We need a vacuum interrupter bottle for a customer who builds indoor 12 kV circuit breakers: the sealed switch for one pole. Their breaker carries 2000 A, breaks 26.3 kA (65.75 kA peak, 26.3 kA for 3 s) and must stand 28 kV AC and 75 kV impulse when open. They'll take about 20,000 a year. It's a mid-priced product: cost counts, but a leak in the field costs us far more than we earn on a bottle.

The fixed end bolts to their busbar with four M8 bolts on a 50 mm circle, entering 16 mm and tightened to 20 Nm. At the moving end a flexible lead clamps onto 20 mm of 1"-12 UNF male thread, and an M10 drive rod screws 16 mm into the tip and is locked with 25 Nm. The drive can be set for a stroke of 6 to 10 mm. It presses the contacts together with up to 3200 N, lands with 5700 N on closing, and can hold them open against 350 N. A fitter may lean on the tip with 200 N. There's room for 125 mm across and 300 mm long, contacts open. They'd like 4.5 kg at most, at least 150 mm of creepage outside, and no more than 100 W of heat at full current.

A loose bottle should keep itself shut in transit. It has to stay tight for 20 years without service, but fitters want to see from outside, without instruments, when the contacts are worn out. We're a vacuum tube shop, and I have nobody to pump and seal bottles one by one, so they must go through in batches.

# The design

**What the brief really loads**

Three things set the sizes: 2000 A through copper that brazing has left soft, 75 kV across a short gap, and a seal that must move yet hold vacuum for 20 years. 100 W at 2000 A allows 25 micro-ohms from terminal to terminal. The largest working force is the 5700 N closing blow. It should run straight from the moving stem through the contacts into the fixed terminal, so that the ceramic never sees it.

**Contacts: move the arc or spread it**

Plain discs would let a 26.3 kA arc stand and burn one spot. One remedy is a coil behind each contact, whose axial field spreads the arc. Three coil arms of 10 x 10 mm, each 52 mm long, add 17.2 x 52 / 300 = 3 micro-ohms per contact. I expect about 20 micro-ohms without them, so the pair would take the bottle to 26, over the limit; thicker arms would cure that, but add mass.

I choose spiral contacts instead. When closed, current passes straight through a ring 24 to 36 mm in diameter. When an arc forms, four slots steer the current sideways and its field drives the arc round the 62 mm rim. The two contacts are mirror images, so that both drive it the same way. The material is copper with chromium, pressed and sintered to a plain blank, then turned and slotted with a 3 mm cutter.

The gap is 8 mm: 75 / 8 = 9.4 kV/mm, against 12.5 at a 6 mm stroke. That leaves 2 mm of the drive's range as overtravel.

**Two ceramic tubes and a floating shield**

Metal vapour must not reach the ceramic, so a copper shield 88 mm across surrounds the contacts and touches neither terminal. A single long tube would save joints, but the shield would then need a ledge in the middle of an extruded, fired bore. Two alumina tubes 86 mm long clamp a copper flange between them, and the flange's collar carries the shield. They give 2 x 86 = 172 mm of creepage.

The diameter builds outward: contact 62, gap 11.8 a side, shield 88, ceramic 98 inside and 110 outside. The shield's rims are curled inward at 3 mm radius. Its closest live neighbour is the bellows shield, 9.5 mm away. Steel end shields screen the brazed ends of the ceramic.

**Joining steel to ceramic**

Cooling from 800 °C, a steel plate shrinks about 102 x 11e-6 x 780 = 0.9 mm more in diameter than alumina. Brazed directly, it would crack the joint. An L-shaped ring of Kovar, 0.6 mm thick and 10 mm high, stands between them: its edge follows the ceramic and its wall bends. In the middle, the 1.5 mm flange is soft copper, which yields.

**The seal that moves**

A sliding seal won't hold vacuum for 20 years, so it is a bellows. A welded one is shorter, but every fold adds circular welds that can leak. A hydroformed tube of 316L has none. It is 60 mm long, and 10 mm of travel is a sixth of that.

Its diameter follows from the stem: 32 mm of copper, a guide sleeve of 37.9, a bellows bore of 40 and an outside of 52. A guide outside the plate would allow a smaller bellows, but its 30 mm would take the open length from 270 to 300 mm and leave nothing. Air on the mean area gives 1660 mm2 x 0.101 = 168 N, which keeps a loose bottle shut. A steel cup on the stem shields the folds from the arc and seats the bellows' inner end.

**Copper from end to end**

Both stems are oxygen-free copper, turned from bar. The fixed shank is 36 mm across (2.0 A/mm2). The moving stem is 32 mm with flats at 29, which leaves 777 mm2 (2.6 A/mm2). The customer's thread fixes the terminal: its relief has 401 mm2, or 5 A/mm2. I therefore end the rod's hole 1.5 mm short of the relief, so that this section stays solid.

Brazed copper is too soft for small bare threads under repeated tightening, so steel wire inserts go into the pad after the furnace. An M8 insert bears on about pi x 9.62 x 16 mm of copper; at 30 MPa in shear that holds 14.5 kN, against 20 / (0.2 x 0.008) = 12.5 kN from the bolt. The 16 mm bolt entry makes the fixed terminal a pad 22 mm thick with blind holes.

The drive rod needs more than a wire insert. Its nut locks against the tip with 25 / (0.2 x 0.010) = 12.5 kN. On the 300 mm2 of copper round such an insert that is 42 MPa, and the closing blow adds 19; soft copper yields near 50. So a solid bush, turned from 304L, 16 mm across and 21 mm deep, is brazed into the tip. It stands 0.2 mm proud, so that the nut locks against steel, and its foot is closed, so that no filler reaches the thread.

**Twist, travel and wear at the guide**

Twist tears a bellows quickly, so the guide has two flats. With 0.1 mm of play they bear after 0.43 degrees. I put the bellows' yield near 0.6 degrees, to be tested. The same flats end 10 mm below the guide when the contacts are shut, and stop a pull by hand before the bellows is crushed.

The guide is glass-filled, flame-retardant nylon. It can't survive brazing, so it goes in afterwards, over flats that may stand at any angle. A thin steel retainer turns to match, keys it with three tabs and is spot welded down. A groove round the stem stands 3 mm above the guide's face; when it reaches that face, the contacts are spent.

**Sealing in batches**

A pump-out tube, pinched off on each bottle, needs the labour that we don't have. Instead, the four brazing washers on the ceramic are crimped into waves 0.35 mm high. The furnace pumps the bottle out through them, then melts them shut.

At this volume press tools pay for the rings, the end and bellows shields, the plates and the retainer, and a mould for the guide. The rings are flanged from washers, which limits their collars to what the hole will stretch. The centre shield is sawn from tube, then beaded and curled. Washers, wire inserts, getter and labels are bought.

**Order of assembly**

1. Braze the moving end, from contact to plate and with the bush in its tip, at 870 °C and leak test its bellows. Lock the centre shield in its flange with two beads and braze it.
2. Stack pad, fixed plate, seal ring, end shield with its getter, fixed stem, shield disc and contact, then ceramic, centre shield, ceramic, seal ring and moving end. The butt joints don't centre themselves, so jig posts hold the rims.
3. Pump out and seal near 800 °C.
4. Lap and silver the pad, fit guide and retainer, screw in the four inserts, condition, test and label.

**Check against the brief**

- Size: met. 110 mm across; 270 mm long at the full 10 mm.
- Mass: missed. 5.1 kg against 4.5. The pad alone is about 0.62 kg; I keep it for the bolts' depth, and ask the customer whether the breaker can carry the extra 0.6 kg. Their answer isn't in yet, so this stays open; if it can't, the pad and stems must lose copper.
- Creepage: met, 172 mm.
- Terminals: met in size, with 20.5 mm of full 1"-12 thread, M10 tapped 17 mm deep and four M8 holes that take 16 mm. The M8 threads have only about 15% in hand at 20 Nm, on an estimated shear strength, so they need a torque test in brazed copper.
- 25 Nm on the rod: missed without help. The guide bears about 20 Nm by estimate, so the stem must be held at its clamp. A fitter who forgets can ruin the bellows, so before release the stem's flats and the retainer's tabs must grow until the guide bears 25 Nm alone with margin. How far is to be worked out together with the nylon's own give, since the bellows' yield lies only 0.17 degrees beyond the play. The model doesn't have the larger flats and tabs yet.
- 3200 N and 5700 N: met by sum, except at the bush's mouth once the rod is locked. Nut and blow together press with 12.5 + 5.7 = 18.2 kN. The bush's 122 mm2 would bear that alone at 149 MPa, against about 170 at its yield. Through the braze the copper round it, about 205 mm2, is as stiff as the bush and takes half: 9.1 kN, or 44 MPa against 50. That leaves little in hand, so the tip with a locked rod is to be tested. The bush's countersunk mouth has only 106 mm2, or 172 MPa: before release its 0.5 mm countersink must shrink to 0.2 (116 mm2, 157 MPa), which isn't in the model yet. The contact ring sees 10 MPa.
- 200 N at the tip: met in the copper, 5 MPa at the relief. The guide, the end plates and the brazed joints are to be tested.
- Stroke: met at the 8 mm that I choose; the guide's stop leaves nothing beyond 10.
- Holding open: about 293 N at 8 mm and 320 N at 10, to be tested.
- Shut in transit: met, 168 N from air alone against less than 12 N of moving weight. That covers jolts up to about 14 times gravity; harder ones are to be tested in the packing.
- Heat: about 80 W (2000² x 20 micro-ohms), to be tested.
- 26.3 kA for 3 s: the relief warms by about 80 K if no heat leaves it. The copper round the bush has half that section, but hands the current to the clamp along its length and warms by about 80 x (401 / 205)² / 3 = 102 K on average. The touching faces are to be tested.
- Breaking, 28 kV and 75 kV: to be tested. At 65.75 kA the petals' necks reach an estimated 140 of 200 MPa.
- 20 years' tightness and bellows life: to be tested.
- Visible wear: the groove shows it from outside, with the contacts shut. How far the brazed stack's tolerances shift its 3 mm must be worked out before release.
- Batch sealing: no bottle is pumped singly, but a furnace trial must prove that the waves let the gas out and then melt tight.
- Cost: not costed; parts, tools and furnace time are to be priced before release.

design.py (build123d, millimetres) builds the pieces and their assembly, and ends with product, the parts list, where each made piece names the folder of its shop programs. Its other words: bodies: what moves as one, the first standing still; joins: how the copies of a body hold; joints: a tree, each at 0 in the pose drawn; holds_by: the pair that keeps a setting, or hand, or load; stops: copies that meet at the end of a range; springs: their two ends; order: each copy with the way it comes from, and how far; show: about six seconds of the product at work; stands: false if it is held, hung or bolted down; mounted: what a wall, door or bench holds; set: formed after fitting; part_of: the larger machine; carries: the load of its use; yearly: how many are made in a year; spec: the ratings, loads, sizes and flows of such a product; tools: tool points with their payload; fills: oil, gas, sand, potting or vacuum in a vessel, not drawn.

FILE: design.py
import math

from build123d import *


# Envelope
BODY_D, INSULATOR_L, INSULATOR_CHAMFER, FLANGE_T = 110, 86, 0.5, 1.5
INSULATOR_WALL, FLANGE_H, FLANGE_BEND = 6, 10, 3
SEAL_D, SEAL_H = 103, 10
SEAL_T, SEAL_BEND = 0.6, 0.6
SEAL_BORE = SEAL_D - 2 * SEAL_T
PLATE_D, PLATE_T, PLATE_EDGE = 108, 2.5, 1.5
WASHER_T = 0.1
BRAZE_GAP = 0.1  # on the diameter of every brazed seat
FURNACE_GAP = 0.8  # the end shield's foot outgrows the seal ring by 0.7 at brazing heat

# Stems
STEM_D, STEM_FLATS, EDGE_BREAK = 32, 29, 0.5
SHANK_D, NECK_D, SPIGOT_D, SPIGOT_L = 36, 30, 12, 5
THREAD_D, THREAD_PITCH, THREAD_CHAMFER = 25.4, 25.4 / 12, 2  # moving terminal, 1"-12 UNF-2A to ASME B1.1
STEM_OUT, CONE_OUT, RELIEF_OUT = 39.5, 7, 13  # from the plate's outer face
RELIEF_D, RELIEF_W = 22.6, 4
MARK_W, MARK_DEPTH, EROSION = 0.5, 0.2, 3  # the wear groove reaches the guide's face when the contacts are spent
ROD_D, ROD_PITCH, ROD_CORE, MOUTH_CHAMFER = 10, 1.5, 8.5, 0.5  # drive rod, M10 to ISO 261, in a steel bush
TAP_DEPTH, DRILL_DEPTH = 17, 19.5
BUSH_D, BUSH_SEAT, BUSH_PROUD = 16, 21, 0.2  # the seat ends short of the relief, which carries the whole current
STROKE, OVERTRAVEL = 8, 2

# Fixed terminal
PAD_D, PAD_T, PAD_SOCKET = 68, 22, 6
PAD_HOLES, PAD_CIRCLE, BOLT_D, PAD_PITCH = 4, 50, 8, 1.25  # M8 to ISO 261, in wire inserts to DIN 8140
PAD_INSERT_L, PAD_TAP, PAD_CORE, PAD_TAP_DEPTH, PAD_DRILL_DEPTH = 16, 9.62, 8.4, 18.5, 20.5

# Contacts
CONTACT_D, CONTACT_T, HUB_D, HUB_L = 62, 10, 33, 4
RECESS_D, RECESS_DEPTH, TOUCH_D, RIM_DROP, RIM_EDGE = 24, 2, 36, 1.5, 1.5
SLOTS, SLOT_W, SLOT_ROOT, SLOT_TIP, SLOT_SWEEP, SLOT_ARC = 4, 3, 18.5, 24.5, 55, 20

# Shields and bellows
SHIELD_D, SHIELD_T, SHIELD_L = 88, 1.2, 116
CURL_R, CURL_ANGLE = 3, 270
BEADS, BEAD_H, BEAD_BEND = (-0.2, FLANGE_H + 1.7), 2, 1.2  # against each end of the flange's collar
END_SHIELD_D, END_SHIELD_T, END_SHIELD_H = 90, 0.8, 26
LIP_R, LIP_CURL, LIP_BORE = 3.2, 150, 73
DISC_D, DISC_T = 60, 1.5
CUP_D, CUP_T, CUP_H, CUP_BEND = 57, 1.5, 34, 3
BELLOWS_D, BELLOWS_BORE, BELLOWS_L, CUFF_L = 52, 40, 60, 0.8
CUFF_SEAT = BELLOWS_D + BRAZE_GAP
GETTER_L, GETTER_W, GETTER_T, GETTER_AT = 50, 6, 0.3, 4

# Guide and retainer
FOOT_D, COLLAR_D, COLLAR_H, COLLAR_BORE, RETAINER_T, RETAINER_BEND = 64, 52, 5, 40, 0.6, 1.2
NOTCHES, NOTCH_W, TAB_R = 3, 5.5, 22
TAB_W, TAB_H = 5.4, 3  # each notch's metal is bent down as a tab
NOTCH_R = TAB_R + 2 * RETAINER_T
WELDS, WELD_CIRCLE, WELD_START, WELD_D, WELD_DENT = 8, 60, 30, 2, 0.15
VENT_W, VENT_DEPTH = 2.5, 0.5
BORE_PLAY, PLAY = 0.15, 0.1  # across the guide's bore; across its flats and seats
NIP = 0.05  # the retainer's crown springs so far on the guide's flange
GUIDE_SEAT, SLEEVE_L, GUIDE_D, GUIDE_RIM, GUIDE_WEB = 38, 30, 48, 3, 2.5
DRAFT, GUIDE_FILLET = 0.5, 0.8

# Labels: length round the body, width, distance from the middle, angle from +x
LABEL_T = 0.1
LABEL_L, LABEL_W, LABEL_AT, LABEL_ANGLE = 68, 24, -85, 83
STICKER_L, STICKER_W, STICKER_AT, STICKER_ANGLE = 15, 9, 74.5, 78

# Places along the axis, from the plane where the contacts touch
CERAMIC_START = FLANGE_T / 2 + WASHER_T
CERAMIC_END = CERAMIC_START + INSULATOR_L
PLATE_IN = CERAMIC_END + WASHER_T + SEAL_H
PLATE_OUT = PLATE_IN + PLATE_T
SEAT = CONTACT_T + HUB_L
SHOULDER = SEAT + DISC_T + BRAZE_GAP
BELLOWS_START = PLATE_IN + CUFF_L
BELLOWS_END = BELLOWS_START - BELLOWS_L
CUP_SEAT = BELLOWS_END - CUP_T
TRAVEL = STROKE + OVERTRAVEL
FLATS_END = PLATE_OUT - SLEEVE_L - TRAVEL
GUIDE_FACE = PLATE_OUT + COLLAR_H
MARK = GUIDE_FACE + EROSION
RELIEF = PLATE_OUT + RELIEF_OUT
MOVING_TIP = PLATE_OUT + STEM_OUT
FIXED_TIP = PLATE_OUT + PAD_SOCKET - BRAZE_GAP / 2
PAD_FACE = PLATE_OUT + PAD_T

# Outlines of the stems as (radius, height), each from its end to the shank
SPIGOT_R = (SPIGOT_D - BRAZE_GAP) / 2
CONTACT_END = [(SPIGOT_R - EDGE_BREAK, SEAT - SPIGOT_L), (SPIGOT_R, SEAT - SPIGOT_L + EDGE_BREAK), (SPIGOT_R, SEAT),
               (NECK_D / 2, SEAT), (NECK_D / 2, SHOULDER), (SHANK_D / 2, SHOULDER)]
MOVING_END = [(THREAD_D / 2 - THREAD_CHAMFER, MOVING_TIP), (THREAD_D / 2, MOVING_TIP - THREAD_CHAMFER),
              (THREAD_D / 2, PLATE_OUT + CONE_OUT), (STEM_D / 2, GUIDE_FACE), (STEM_D / 2, CUP_SEAT), (SHANK_D / 2, CUP_SEAT)]
FIXED_END = [(STEM_D / 2 - EDGE_BREAK, FIXED_TIP), (STEM_D / 2, FIXED_TIP - EDGE_BREAK),
             (STEM_D / 2, PLATE_IN), (SHANK_D / 2, PLATE_IN)]

STANDING = (Align.CENTER, Align.CENTER, Align.MIN)
HANGING = (Align.CENTER, Align.CENTER, Align.MAX)


def make_insulator():
    with BuildPart() as insulator:
        with BuildSketch():
            Circle(BODY_D / 2)
            Circle(BODY_D / 2 - INSULATOR_WALL, mode=Mode.SUBTRACT)
        extrude(amount=INSULATOR_L)
        chamfer(insulator.edges().filter_by(GeomType.CIRCLE), INSULATOR_CHAMFER)
    return insulator.part


def make_braze_washer():
    """As melted onto a metallised end. It comes crimped, and the bottle is pumped out through its waves until it melts."""
    with BuildPart() as washer:
        Cylinder(BODY_D / 2 - INSULATOR_CHAMFER, WASHER_T, align=STANDING)
        Hole(BODY_D / 2 - INSULATOR_WALL + INSULATOR_CHAMFER)
    return washer.part


def angle_ring(rim, bore, height, thickness, bend):
    """A ring of L section that stands on its flat, with the collar at the bore."""
    half = thickness / 2
    with BuildPart() as ring:
        with BuildSketch(Plane.XZ):
            with BuildLine():
                FilletPolyline((rim / 2, half), (bore / 2 + half, half), (bore / 2 + half, height), radius=bend + half)
            trace(line_width=thickness)
        revolve(axis=Axis.Z)
    return ring.part


def make_centre_flange():
    """The flat lies between the insulators, the collar carries the centre shield."""
    return angle_ring(BODY_D, SHIELD_D + BRAZE_GAP, FLANGE_H, FLANGE_T, FLANGE_BEND)


def make_seal_ring():
    """The flat lies on the end plate; the thin edge meets the ceramic and gives as the joint cools."""
    return angle_ring(PLATE_D, SEAL_BORE, SEAL_H, SEAL_T, SEAL_BEND)


def make_bellows_shield():
    """A seat bored into its corner takes the bellows' inner cuff."""
    with BuildPart() as cup:
        Cylinder(CUP_D / 2, CUP_H, align=STANDING)
        fillet(cup.edges().sort_by(Axis.Z)[0], CUP_BEND + CUP_T)
        offset(amount=-CUP_T, openings=cup.faces().sort_by(Axis.Z)[-1])
        Hole((STEM_D + BRAZE_GAP) / 2)
        with Locations((0, 0, CUP_T)):
            Cylinder(CUFF_SEAT / 2, CUP_BEND, align=STANDING, mode=Mode.SUBTRACT)
    return cup.part


def end_plate(bore):
    with BuildPart() as plate:
        Cylinder(PLATE_D / 2, PLATE_T, align=STANDING)
        fillet(plate.edges().sort_by(Axis.Z)[-1], PLATE_EDGE)
        Hole(bore / 2)
    return plate.part


def make_moving_end_plate():
    """A recess round the guide's seat takes the bellows' outer cuff."""
    with BuildPart() as plate:
        add(end_plate(GUIDE_SEAT))
        Cylinder(CUFF_SEAT / 2, CUFF_L, align=STANDING, mode=Mode.SUBTRACT)
    return plate.part


def make_fixed_end_plate():
    return end_plate(STEM_D + BRAZE_GAP)


def make_end_shield():
    """It screens the brazed edge of the ceramic; the foot centres in the seal ring, the curled lip hides its cut edge."""
    half = END_SHIELD_T / 2
    wall, bend, top = END_SHIELD_D / 2 - half, LIP_R - half, END_SHIELD_H - LIP_R
    with BuildPart() as shield:
        with BuildSketch(Plane.XZ):
            with BuildLine():
                FilletPolyline(((SEAL_BORE - FURNACE_GAP) / 2, half), (wall, half), (wall, top), radius=bend)
                lip = CenterArc((wall - bend, top), bend, 0, LIP_CURL)
                land = JernArc(lip @ 1, lip % 1, bend, 90 - LIP_CURL) @ 1
                Line(land, (LIP_BORE / 2, land.Y))
            trace(line_width=END_SHIELD_T)
        revolve(axis=Axis.Z)
    return shield.part


def make_centre_shield():
    """It catches the arc's vapour and touches neither terminal. Curled rims hide its cut edges; two beads lock it in the flange."""
    half = SHIELD_T / 2
    wall, curl, end = SHIELD_D / 2 - half, CURL_R - half, SHIELD_L / 2 - CURL_R
    beads = [corner for z in BEADS for corner in ((wall, z - BEAD_H), (wall + BEAD_H, z), (wall, z + BEAD_H))]
    with BuildPart() as shield:
        with BuildSketch(Plane.XZ):
            with BuildLine():
                FilletPolyline((wall, -end), *beads, (wall, end), radius=BEAD_BEND + half)
                for side in (1, -1):
                    CenterArc((wall - curl, side * end), curl, 0, side * CURL_ANGLE)
            trace(line_width=SHIELD_T)
        revolve(axis=Axis.Z)
    return shield.part


def make_shield_disc():
    """Trapped on the stem's neck between the shoulder and the contact's hub."""
    with BuildPart() as disc:
        Cylinder(DISC_D / 2, DISC_T, align=STANDING)
        Hole((NECK_D + BRAZE_GAP) / 2)
    return disc.part


def make_bellows():
    """Each end is trimmed at a crest, which is its cuff."""
    with BuildPart() as bellows:
        Cylinder(BELLOWS_D / 2, BELLOWS_L, align=STANDING)
        Hole(BELLOWS_BORE / 2)
    return bellows.part


def slot_path(hand):
    """Root, tip and run-out of one spiral slot; the radial run-out blunts the petal's end."""
    way = Vector(1, 0).rotate(Axis.Z, hand * SLOT_SWEEP)
    return Vector(SLOT_ROOT, 0), way * SLOT_TIP, way * (CONTACT_D / 2 + SLOT_W)


def contact(hand):
    """A spiral contact that touches with a ring at z = 0, inside the petals' roots; hand is 1 or -1."""
    root, tip, run_out = slot_path(hand)
    with BuildSketch() as slot:
        with BuildLine(mode=Mode.PRIVATE):
            spiral = RadiusArc(root, tip, -hand * SLOT_ARC)
        SlotArc(spiral, SLOT_W)
        SlotCenterPoint((tip + run_out) / 2, tip, SLOT_W)
    with BuildPart() as disc:
        with BuildSketch(Plane.XZ) as section:
            Polygon((0, 0), (TOUCH_D / 2, 0), (CONTACT_D / 2, RIM_DROP), (CONTACT_D / 2, CONTACT_T),
                    (HUB_D / 2, CONTACT_T), (HUB_D / 2, SEAT), (0, SEAT), align=None)
            fillet(section.vertices().group_by(Axis.X)[-1], RIM_EDGE)
        revolve(axis=Axis.Z)
        Cylinder(RECESS_D / 2, RECESS_DEPTH, align=STANDING, mode=Mode.SUBTRACT)
        Hole(SPIGOT_D / 2)
        with BuildSketch():
            with PolarLocations(0, SLOTS):
                add(slot.sketch)
        extrude(amount=CONTACT_T, mode=Mode.SUBTRACT)
    return disc.part


def make_moving_contact():
    return contact(1)


def make_fixed_contact():
    """The moving contact's mirror image, so that both drive the arc the same way round."""
    return contact(-1)


def stem(terminal):
    with BuildPart() as rod:
        with BuildSketch(Plane.XZ):
            Polygon((0, SEAT - SPIGOT_L), *CONTACT_END, *reversed(terminal), (0, terminal[0][1]), align=None)
        revolve(axis=Axis.Z)
    return rod.part


def make_fixed_stem():
    return stem(FIXED_END)


def tapped_hole(tap, tap_depth, core, drill_depth, mouth):
    """The room of a countersunk thread in a flat-bottomed hole, below z = 0."""
    with BuildPart() as hole:
        Cone(tap / 2, tap / 2 + mouth, mouth, align=HANGING)
        Cylinder(tap / 2, tap_depth, align=HANGING)
        Cylinder(core / 2, drill_depth, align=HANGING)
    return hole.part


def wire_insert(size, tap, length):
    """A steel thread for copper that the furnace has left soft."""
    with BuildPart() as insert:
        Cylinder(tap / 2, length, align=HANGING)
        Hole(size / 2)
    return insert.part


def make_rod_bush():
    """Brazed into the moving stem's tip, and proud of it to take the rod's nut. Its foot is closed, so no filler reaches the thread."""
    with BuildPart() as bush:
        Cylinder(BUSH_D / 2, BUSH_SEAT + BUSH_PROUD, align=HANGING)
        add(tapped_hole(ROD_D, TAP_DEPTH, ROD_CORE, DRILL_DEPTH, MOUTH_CHAMFER), mode=Mode.SUBTRACT)
    return bush.part


def make_pad_insert():
    return wire_insert(BOLT_D, PAD_TAP, PAD_INSERT_L)


def make_terminal_pad():
    """Bolts to the breaker. The stem's socket and the threads are blind, so no filler reaches the silvered face and no bolt the plate."""
    with BuildPart() as pad:
        Cylinder(PAD_D / 2, PAD_T, align=STANDING)
        chamfer(pad.edges().sort_by(Axis.Z)[-1], EDGE_BREAK)
        Cylinder((STEM_D + BRAZE_GAP) / 2, PAD_SOCKET, align=STANDING, mode=Mode.SUBTRACT)
        with Locations((0, 0, PAD_T)), PolarLocations(PAD_CIRCLE / 2, PAD_HOLES):
            add(tapped_hole(PAD_TAP, PAD_TAP_DEPTH, PAD_CORE, PAD_DRILL_DEPTH, EDGE_BREAK), mode=Mode.SUBTRACT)
    return pad.part


def make_moving_stem():
    with BuildPart() as rod:
        add(stem(MOVING_END))
        with Locations((0, 0, MOVING_TIP)):
            Cylinder((BUSH_D + BRAZE_GAP) / 2, BUSH_SEAT, align=HANGING, mode=Mode.SUBTRACT)
        with BuildSketch(Plane.XZ):  # thread relief and wear groove
            with Locations((RELIEF_D / 2, RELIEF)):
                Rectangle(THREAD_D - RELIEF_D, RELIEF_W, align=Align.MIN)
            with Locations((THREAD_D / 2 - MARK_DEPTH, MARK)):
                Rectangle(2 * MARK_DEPTH, MARK_W, align=Align.MIN)
        revolve(axis=Axis.Z, mode=Mode.SUBTRACT)
        with BuildSketch(Plane.XY.offset(FLATS_END)):  # flats against twist; their ends meet the guide
            Rectangle(SHANK_D, SHANK_D)
            Rectangle(STEM_FLATS, SHANK_D, mode=Mode.SUBTRACT)
        extrude(amount=MARK - FLATS_END, mode=Mode.SUBTRACT)
    return rod.part


def notched_circle(diameter, reach):
    """The retainer's opening, and the guide's ring and lugs that stand in it."""
    with BuildSketch() as outline:
        Circle(diameter / 2)
        with PolarLocations(0, NOTCHES):
            Rectangle(reach, NOTCH_W, align=(Align.MIN, Align.CENTER))
    return outline.sketch


def guide_bore(stock=0):
    """Round with two flats, which are grooved to let the bellows breathe."""
    with BuildSketch() as bore:
        Circle((STEM_D + BORE_PLAY) / 2 - stock)
        Rectangle(STEM_FLATS + PLAY - 2 * stock, GUIDE_SEAT, mode=Mode.INTERSECT)
        Rectangle(STEM_FLATS + PLAY + 2 * (VENT_DEPTH - stock), VENT_W - 2 * stock)
    return bore.sketch


def make_guide_bush():
    """Its flange lies on the plate at z = 0 and its sleeve reaches into the bellows; the bore is parallel from end to end."""
    flange_t, lug_r = COLLAR_H - RETAINER_T + NIP, TAB_R - PLAY
    with BuildPart() as guide:
        with BuildSketch():
            Circle(GUIDE_D / 2)
        extrude(amount=flange_t, taper=2 * DRAFT)
        with BuildSketch(Plane.XY.offset(flange_t)):  # ring and lugs, snug in the retainer's notches
            add(notched_circle(COLLAR_BORE - PLAY, lug_r))
        extrude(amount=COLLAR_H - flange_t)
        with BuildSketch(Plane.XY.offset(flange_t)):  # pockets, snug on the retainer's tabs
            with PolarLocations(lug_r, NOTCHES):
                Rectangle(GUIDE_RIM, TAB_W, align=(Align.MIN, Align.CENTER))
        extrude(amount=PLAY - TAB_H, mode=Mode.SUBTRACT)
        with BuildSketch() as sleeve:
            Circle((GUIDE_SEAT - PLAY) / 2)
        extrude(amount=-SLEEVE_L, taper=2 * DRAFT)
        with BuildSketch():  # the flange is cored out from below
            Circle(GUIDE_D / 2 - GUIDE_RIM)
            add(sleeve.sketch, mode=Mode.SUBTRACT)
        extrude(amount=flange_t - GUIDE_WEB, mode=Mode.SUBTRACT)
        fillet(guide.edges(Select.LAST).group_by(Axis.Z)[-1], GUIDE_FILLET)
        extrude(guide_bore(), amount=SLEEVE_L, both=True, mode=Mode.SUBTRACT)
    return guide.part


def make_guide_retainer():
    """Tabs and notches key it to the guide at whatever angle the stem was brazed; the welds then draw it down on the flange."""
    half = RETAINER_T / 2
    wall, top = COLLAR_D / 2 - half, COLLAR_H - half
    with BuildPart() as tab:
        with BuildSketch(Plane.XZ):
            with BuildLine():
                heel = JernArc((NOTCH_R, top), (-1, 0), RETAINER_T + half, 90) @ 1
                Line(heel, (heel.X, COLLAR_H - TAB_H))
            trace(line_width=RETAINER_T)
        extrude(amount=TAB_W / 2, both=True)
    with BuildPart() as retainer:
        with BuildSketch(Plane.XZ):
            with BuildLine():
                FilletPolyline((FOOT_D / 2, half), (wall, half), (wall, top), (STEM_D / 2, top), radius=RETAINER_BEND + half)
            trace(line_width=RETAINER_T)
        revolve(axis=Axis.Z)
        extrude(notched_circle(COLLAR_BORE, NOTCH_R), amount=COLLAR_H, mode=Mode.SUBTRACT)
        with PolarLocations(0, NOTCHES):
            add(tab.part)
        with BuildSketch(Plane.XY.offset(RETAINER_T)):
            with PolarLocations(WELD_CIRCLE / 2, WELDS, WELD_START):
                Circle(WELD_D / 2)
        extrude(amount=-WELD_DENT, mode=Mode.SUBTRACT)
    return retainer.part


def wrapped_strip(diameter, length, width, thickness):
    """A strip laid round a cylinder, its middle on +x."""
    angle = math.degrees(2 * length / diameter)
    with BuildPart() as strip:
        with BuildSketch(Plane.XZ.rotated((0, 0, -angle / 2))):
            with Locations((diameter / 2, 0)):
                Rectangle(thickness, width, align=Align.MIN)
        revolve(axis=Axis.Z, revolution_arc=angle)
    return strip.part


def make_getter():
    return wrapped_strip(END_SHIELD_D, GETTER_L, GETTER_W, GETTER_T)


def make_rating_label():
    return wrapped_strip(BODY_D, LABEL_L, LABEL_W, LABEL_T)


def make_test_sticker():
    return wrapped_strip(BODY_D, STICKER_L, STICKER_W, LABEL_T)


if __name__ == "__main__":
    moving = Location((0, PLATE_OUT, BODY_D / 2), (90, 0, 0))  # z runs from the contacts to the moving end
    inward = Rot(0, 180, 0)
    fixed = moving * inward
    insulator, washer, pad_insert = make_insulator(), make_braze_washer(), make_pad_insert()
    seal_ring, end_shield, shield_disc = make_seal_ring(), make_end_shield(), make_shield_disc()
    assembly = Compound(children=[
        *[end * Pos(Z=CERAMIC_START) * insulator for end in (fixed, moving)],  # Insulator
        *[end * Pos(Z=z) * washer for end in (fixed, moving) for z in (CERAMIC_END, FLANGE_T / 2)],  # Braze washer
        *[end * Pos(Z=PLATE_IN) * inward * seal_ring for end in (fixed, moving)],  # Seal ring
        *[end * Pos(Z=PLATE_IN) * inward * end_shield for end in (fixed, moving)],  # End shield
        *[end * Pos(Z=SHOULDER) * inward * shield_disc for end in (fixed, moving)],  # Shield disc
        moving * Pos(Z=-FLANGE_T / 2) * make_centre_flange(),  # Centre flange-1
        moving * make_centre_shield(),  # Centre shield-1
        fixed * Pos(Z=PLATE_IN) * make_fixed_end_plate(),  # Fixed end plate-1
        fixed * make_fixed_stem(),  # Fixed stem-1
        fixed * Pos(Z=PLATE_OUT) * make_terminal_pad(),  # Terminal pad-1
        *[fixed * Pos(Z=PAD_FACE - EDGE_BREAK) * place * pad_insert for place in PolarLocations(PAD_CIRCLE / 2, PAD_HOLES)],  # Pad insert
        fixed * make_fixed_contact(),  # Fixed contact-1
        fixed * Pos(Z=PLATE_IN - GETTER_AT) * inward * make_getter(),  # Getter-1
        moving * Pos(Z=PLATE_IN) * make_moving_end_plate(),  # Moving end plate-1
        moving * make_moving_stem(),  # Moving stem-1
        moving * Pos(Z=MOVING_TIP + BUSH_PROUD) * make_rod_bush(),  # Rod bush-1
        moving * make_moving_contact(),  # Moving contact-1
        moving * Pos(Z=CUP_SEAT) * make_bellows_shield(),  # Bellows shield-1
        moving * Pos(Z=BELLOWS_END) * make_bellows(),  # Bellows-1
        moving * Pos(Z=PLATE_OUT) * make_guide_bush(),  # Guide bush-1
        moving * Pos(Z=PLATE_OUT) * make_guide_retainer(),  # Guide retainer-1
        moving * Pos(Z=LABEL_AT) * Rot(Z=LABEL_ANGLE) * make_rating_label(),  # Rating label-1
        moving * Pos(Z=STICKER_AT) * Rot(Z=STICKER_ANGLE) * make_test_sticker(),  # Test sticker-1
    ])


def on_axis(height):
    """The point of the axis so far from the contacts toward the moving end."""
    return [0, PLATE_OUT - height, BODY_D / 2]


OPENING, CLOSING = [0, -1, 0], [0, 1, 0]
DARK, AGED = "#4a3e32 bronze", "#8f5c42 copper"


def put(copy, travel, way=OPENING):
    return {"put": [copy], "from": way, "travel": travel}


def bought_insert(size, tap, pitch, length, grams):
    return {"bought": f"wire thread insert DIN 8140 M{size} x {length}", "grams": grams,
            "material": "stainless steel 304", "finish": "stainless steel",
            "threads": [{"male": d == tap, "d": d, "pitch": pitch, "from": [0, 0, 0], "to": [0, 0, -length]} for d in (tap, size)]}


product = {
    "name": "Vacuum interrupter 12 kV 2000 A",
    "yearly": 20000,
    "part_of": "vacuum circuit breaker",
    "pieces": {
        "Insulator": {"folder": "insulator", "material": "ceramic Al2O3", "finish": "white glaze"},
        "Centre flange": {"folder": "centre_flange", "material": "copper OFHC", "finish": DARK},
        "Seal ring": {"folder": "seal_ring", "material": "nickel alloy Kovar", "finish": DARK},
        "Moving end plate": {"folder": "moving_end_plate", "material": "stainless steel 304L", "finish": "stainless steel"},
        "Fixed end plate": {"folder": "fixed_end_plate", "material": "stainless steel 304L", "finish": "stainless steel"},
        "Moving stem": {"folder": "moving_stem", "material": "copper OFHC", "finish": AGED, "threads": [
            {"male": True, "d": THREAD_D, "pitch": THREAD_PITCH, "from": [0, 0, MOVING_TIP], "to": [0, 0, RELIEF + RELIEF_W]}]},
        "Rod bush": {"folder": "rod_bush", "material": "stainless steel 304L", "finish": "stainless steel", "threads": [
            {"male": False, "d": ROD_D, "pitch": ROD_PITCH, "from": [0, 0, 0], "to": [0, 0, -TAP_DEPTH]}]},
        "Fixed stem": {"folder": "fixed_stem", "material": "copper OFHC", "finish": AGED},
        "Terminal pad": {"folder": "terminal_pad", "material": "copper OFHC", "finish": "silver"},
        "Moving contact": {"folder": "moving_contact", "material": "copper-chromium contact", "finish": "copper"},
        "Fixed contact": {"folder": "fixed_contact", "material": "copper-chromium contact", "finish": "copper"},
        "Shield disc": {"folder": "shield_disc", "material": "stainless steel 304L", "finish": "nickel"},
        "Centre shield": {"folder": "centre_shield", "material": "copper OFHC", "finish": "copper", "set": True},
        "End shield": {"folder": "end_shield", "material": "stainless steel 304L", "finish": "nickel"},
        "Bellows": {"folder": "bellows", "material": "stainless steel 316L", "finish": "stainless steel"},
        "Bellows shield": {"folder": "bellows_shield", "material": "stainless steel 304L", "finish": "nickel"},
        "Guide bush": {"folder": "guide_bush", "material": "PA6-GF30 V0", "finish": "#dccfa0 plastic"},
        "Guide retainer": {"folder": "guide_retainer", "material": "stainless steel 304L", "finish": "stainless steel"},
        "Braze washer": {"bought": "corrugated silver-copper preform 109 x 99 x 0.1, radial waves 0.35 high",
                         "material": "silver-copper AgCu28", "finish": DARK, "grams": 1.6},
        "Pad insert": bought_insert(BOLT_D, PAD_TAP, PAD_PITCH, PAD_INSERT_L, 2),
        "Getter": {"bought": "zirconium alloy getter on nickel strip 50 x 6 x 0.3", "material": "nickel alloy 200", "finish": "steel", "grams": 0.7},
        "Rating label": {"bought": "self-adhesive label 68 x 24", "material": "polyester film", "finish": "#d6c8a6 plastic", "grams": 0.2},
        "Test sticker": {"bought": "self-adhesive label 15 x 9", "material": "polyester film", "finish": "#8a6542 plastic", "grams": 0.02},
    },
    "bodies": {"envelope": [], "stem": ["Moving stem-1", "Moving contact-1", "Shield disc-2", "Bellows shield-1", "Rod bush-1"]},
    "joins": [
        # Vacuum furnace brazes; of their silver-copper preforms only the washers on the ceramic are drawn
        *[[one, other, "braze"] for one, other in (
            ("Fixed stem-1", "Fixed end plate-1"), ("Fixed contact-1", "Fixed stem-1"), ("Shield disc-1", "Fixed stem-1"),
            ("End shield-1", "Fixed end plate-1"), ("Seal ring-1", "Fixed end plate-1"), ("Seal ring-1", "Insulator-1"),
            ("Centre flange-1", "Insulator-1"), ("Centre shield-1", "Centre flange-1"), ("Centre flange-1", "Insulator-2"),
            ("Seal ring-2", "Insulator-2"), ("Seal ring-2", "Moving end plate-1"), ("End shield-2", "Moving end plate-1"),
            ("Bellows-1", "Moving end plate-1"), ("Bellows shield-1", "Moving stem-1"),
            ("Moving contact-1", "Moving stem-1"), ("Shield disc-2", "Moving stem-1"), ("Rod bush-1", "Moving stem-1"),
            ("Terminal pad-1", "Fixed stem-1"), ("Terminal pad-1", "Fixed end plate-1"))],
        *[[f"Braze washer-{k + 1}", f"Insulator-{k // 2 + 1}", "braze"] for k in range(4)],
        ["Getter-1", "End shield-1", "weld"],  # spot welds
        ["Guide retainer-1", "Moving end plate-1", "weld"],  # eight pulsed spot welds from outside
        ["Rating label-1", "Insulator-1", "glue"],
        ["Test sticker-1", "Insulator-2", "glue"],
    ],
    "joints": [{"name": "stroke", "type": "slide", "on": "envelope", "moves": "stem",
                "at": on_axis(PLATE_OUT), "axis": OPENING, "range": [0, TRAVEL], "holds_by": "load"}],  # the outside air shuts it
    # The breaker's own stop ends the working stroke; the guide only guards the bellows against a pull by hand
    "stops": [{"joint": "stroke", "at": 0, "between": ["Moving contact-1", "Fixed contact-1"]},
              {"joint": "stroke", "at": TRAVEL, "between": ["Moving stem-1", "Guide bush-1"]}],
    # Air in the bellows (168 N) and its preload (14 N) shut the contacts; 293 N holds them open
    "springs": [{"copy": "Bellows-1", "from": ["envelope", on_axis(BELLOWS_START)], "to": ["stem", on_axis(BELLOWS_END)]}],
    "fills": [{"in": "Insulator-1", "of": "vacuum", "litres": 1.1}],
    # Middle and electrode are brazed beforehand with AgCuPd10 wire at 870 C, and the bellows is leak tested
    # The last braze, AgCu28 at 800 C, seals the bottle, which stands on its pad between three posts that centre the stack by its rims;
    # a 3 kg plug in the guide's seat centres the stem and sinks the lid as the washers' waves melt
    "order": [
        {"group": "screen", "steps": [{"put": ["End shield-1"]}, put("Getter-1", 20, [1, 0, 0])]},
        {"group": "middle", "steps": [{"put": ["Centre flange-1"]}, put("Centre shield-1", 85)]},
        {"group": "lid", "steps": [{"put": ["Moving end plate-1"]}, put("End shield-2", 20, CLOSING)]},
        {"group": "electrode", "steps": [
            {"put": ["Moving stem-1"]}, put("Rod bush-1", 25), put("Shield disc-2", 20, CLOSING), put("Moving contact-1", 20, CLOSING),
            put("Bellows shield-1", 115), put("Bellows-1", 115), put("@lid", 80)]},
        {"group": "bottle", "steps": [
            {"put": ["Terminal pad-1"]}, put("Fixed end plate-1", 20), put("Seal ring-1", 20), put("@screen", 20),
            put("Fixed stem-1", 70), put("Shield disc-1", 20), put("Fixed contact-1", 20),
            put("Braze washer-1", 100), put("Insulator-1", 100), put("Braze washer-2", 20), put("@middle", 70),
            put("Braze washer-4", 70), put("Insulator-2", 70), put("Braze washer-3", 20), put("Seal ring-2", 20), put("@electrode", 110)]},
        {"put": ["@bottle"]}, put("Guide bush-1", 80), put("Guide retainer-1", 50),
        *[put(f"Pad insert-{k + 1}", 20, CLOSING) for k in range(PAD_HOLES)],
        put("Rating label-1", 20, [0, 0, 1]), put("Test sticker-1", 20, [0, 0, 1]),
    ],
    "show": [{"move": {"stroke": gap}, "seconds": 1.5} for gap in (STROKE, 0, STROKE, 0)],
    "stands": False,
    "mounted": ["Terminal pad-1"],
    "carries": [{"on": ["Moving stem-1"], "newtons": 3200, "way": CLOSING}],  # the breaker's contact spring
    "spec": {
        "volts": 12000, "amps": 2000, "hz": 50, "ka": 26.3, "bil_kv": 75, "watts_lost": 80, "cooling": "AN",
        "size": [BODY_D, MOVING_TIP + BUSH_PROUD + PAD_FACE, BODY_D], "grams": 5100,
        "mates": [["Moving stem-1", "1-12 UNF"], ["Rod bush-1", "M10"], ["Pad insert-1", "M8"], ["Terminal pad-1", "PCD 50"]],
        "swap": {"pull": OPENING, "grip": "Insulator-2", "live": False, "tools": True},
        "loads": [{"on": "Moving stem-1", "newtons": 5700, "way": CLOSING, "at": on_axis(MOVING_TIP)},  # closing blow
                  {"on": "Moving stem-1", "newtons": 200, "way": [0, 0, -1], "at": on_axis(MOVING_TIP)}],  # a fitter's hand
    },
}
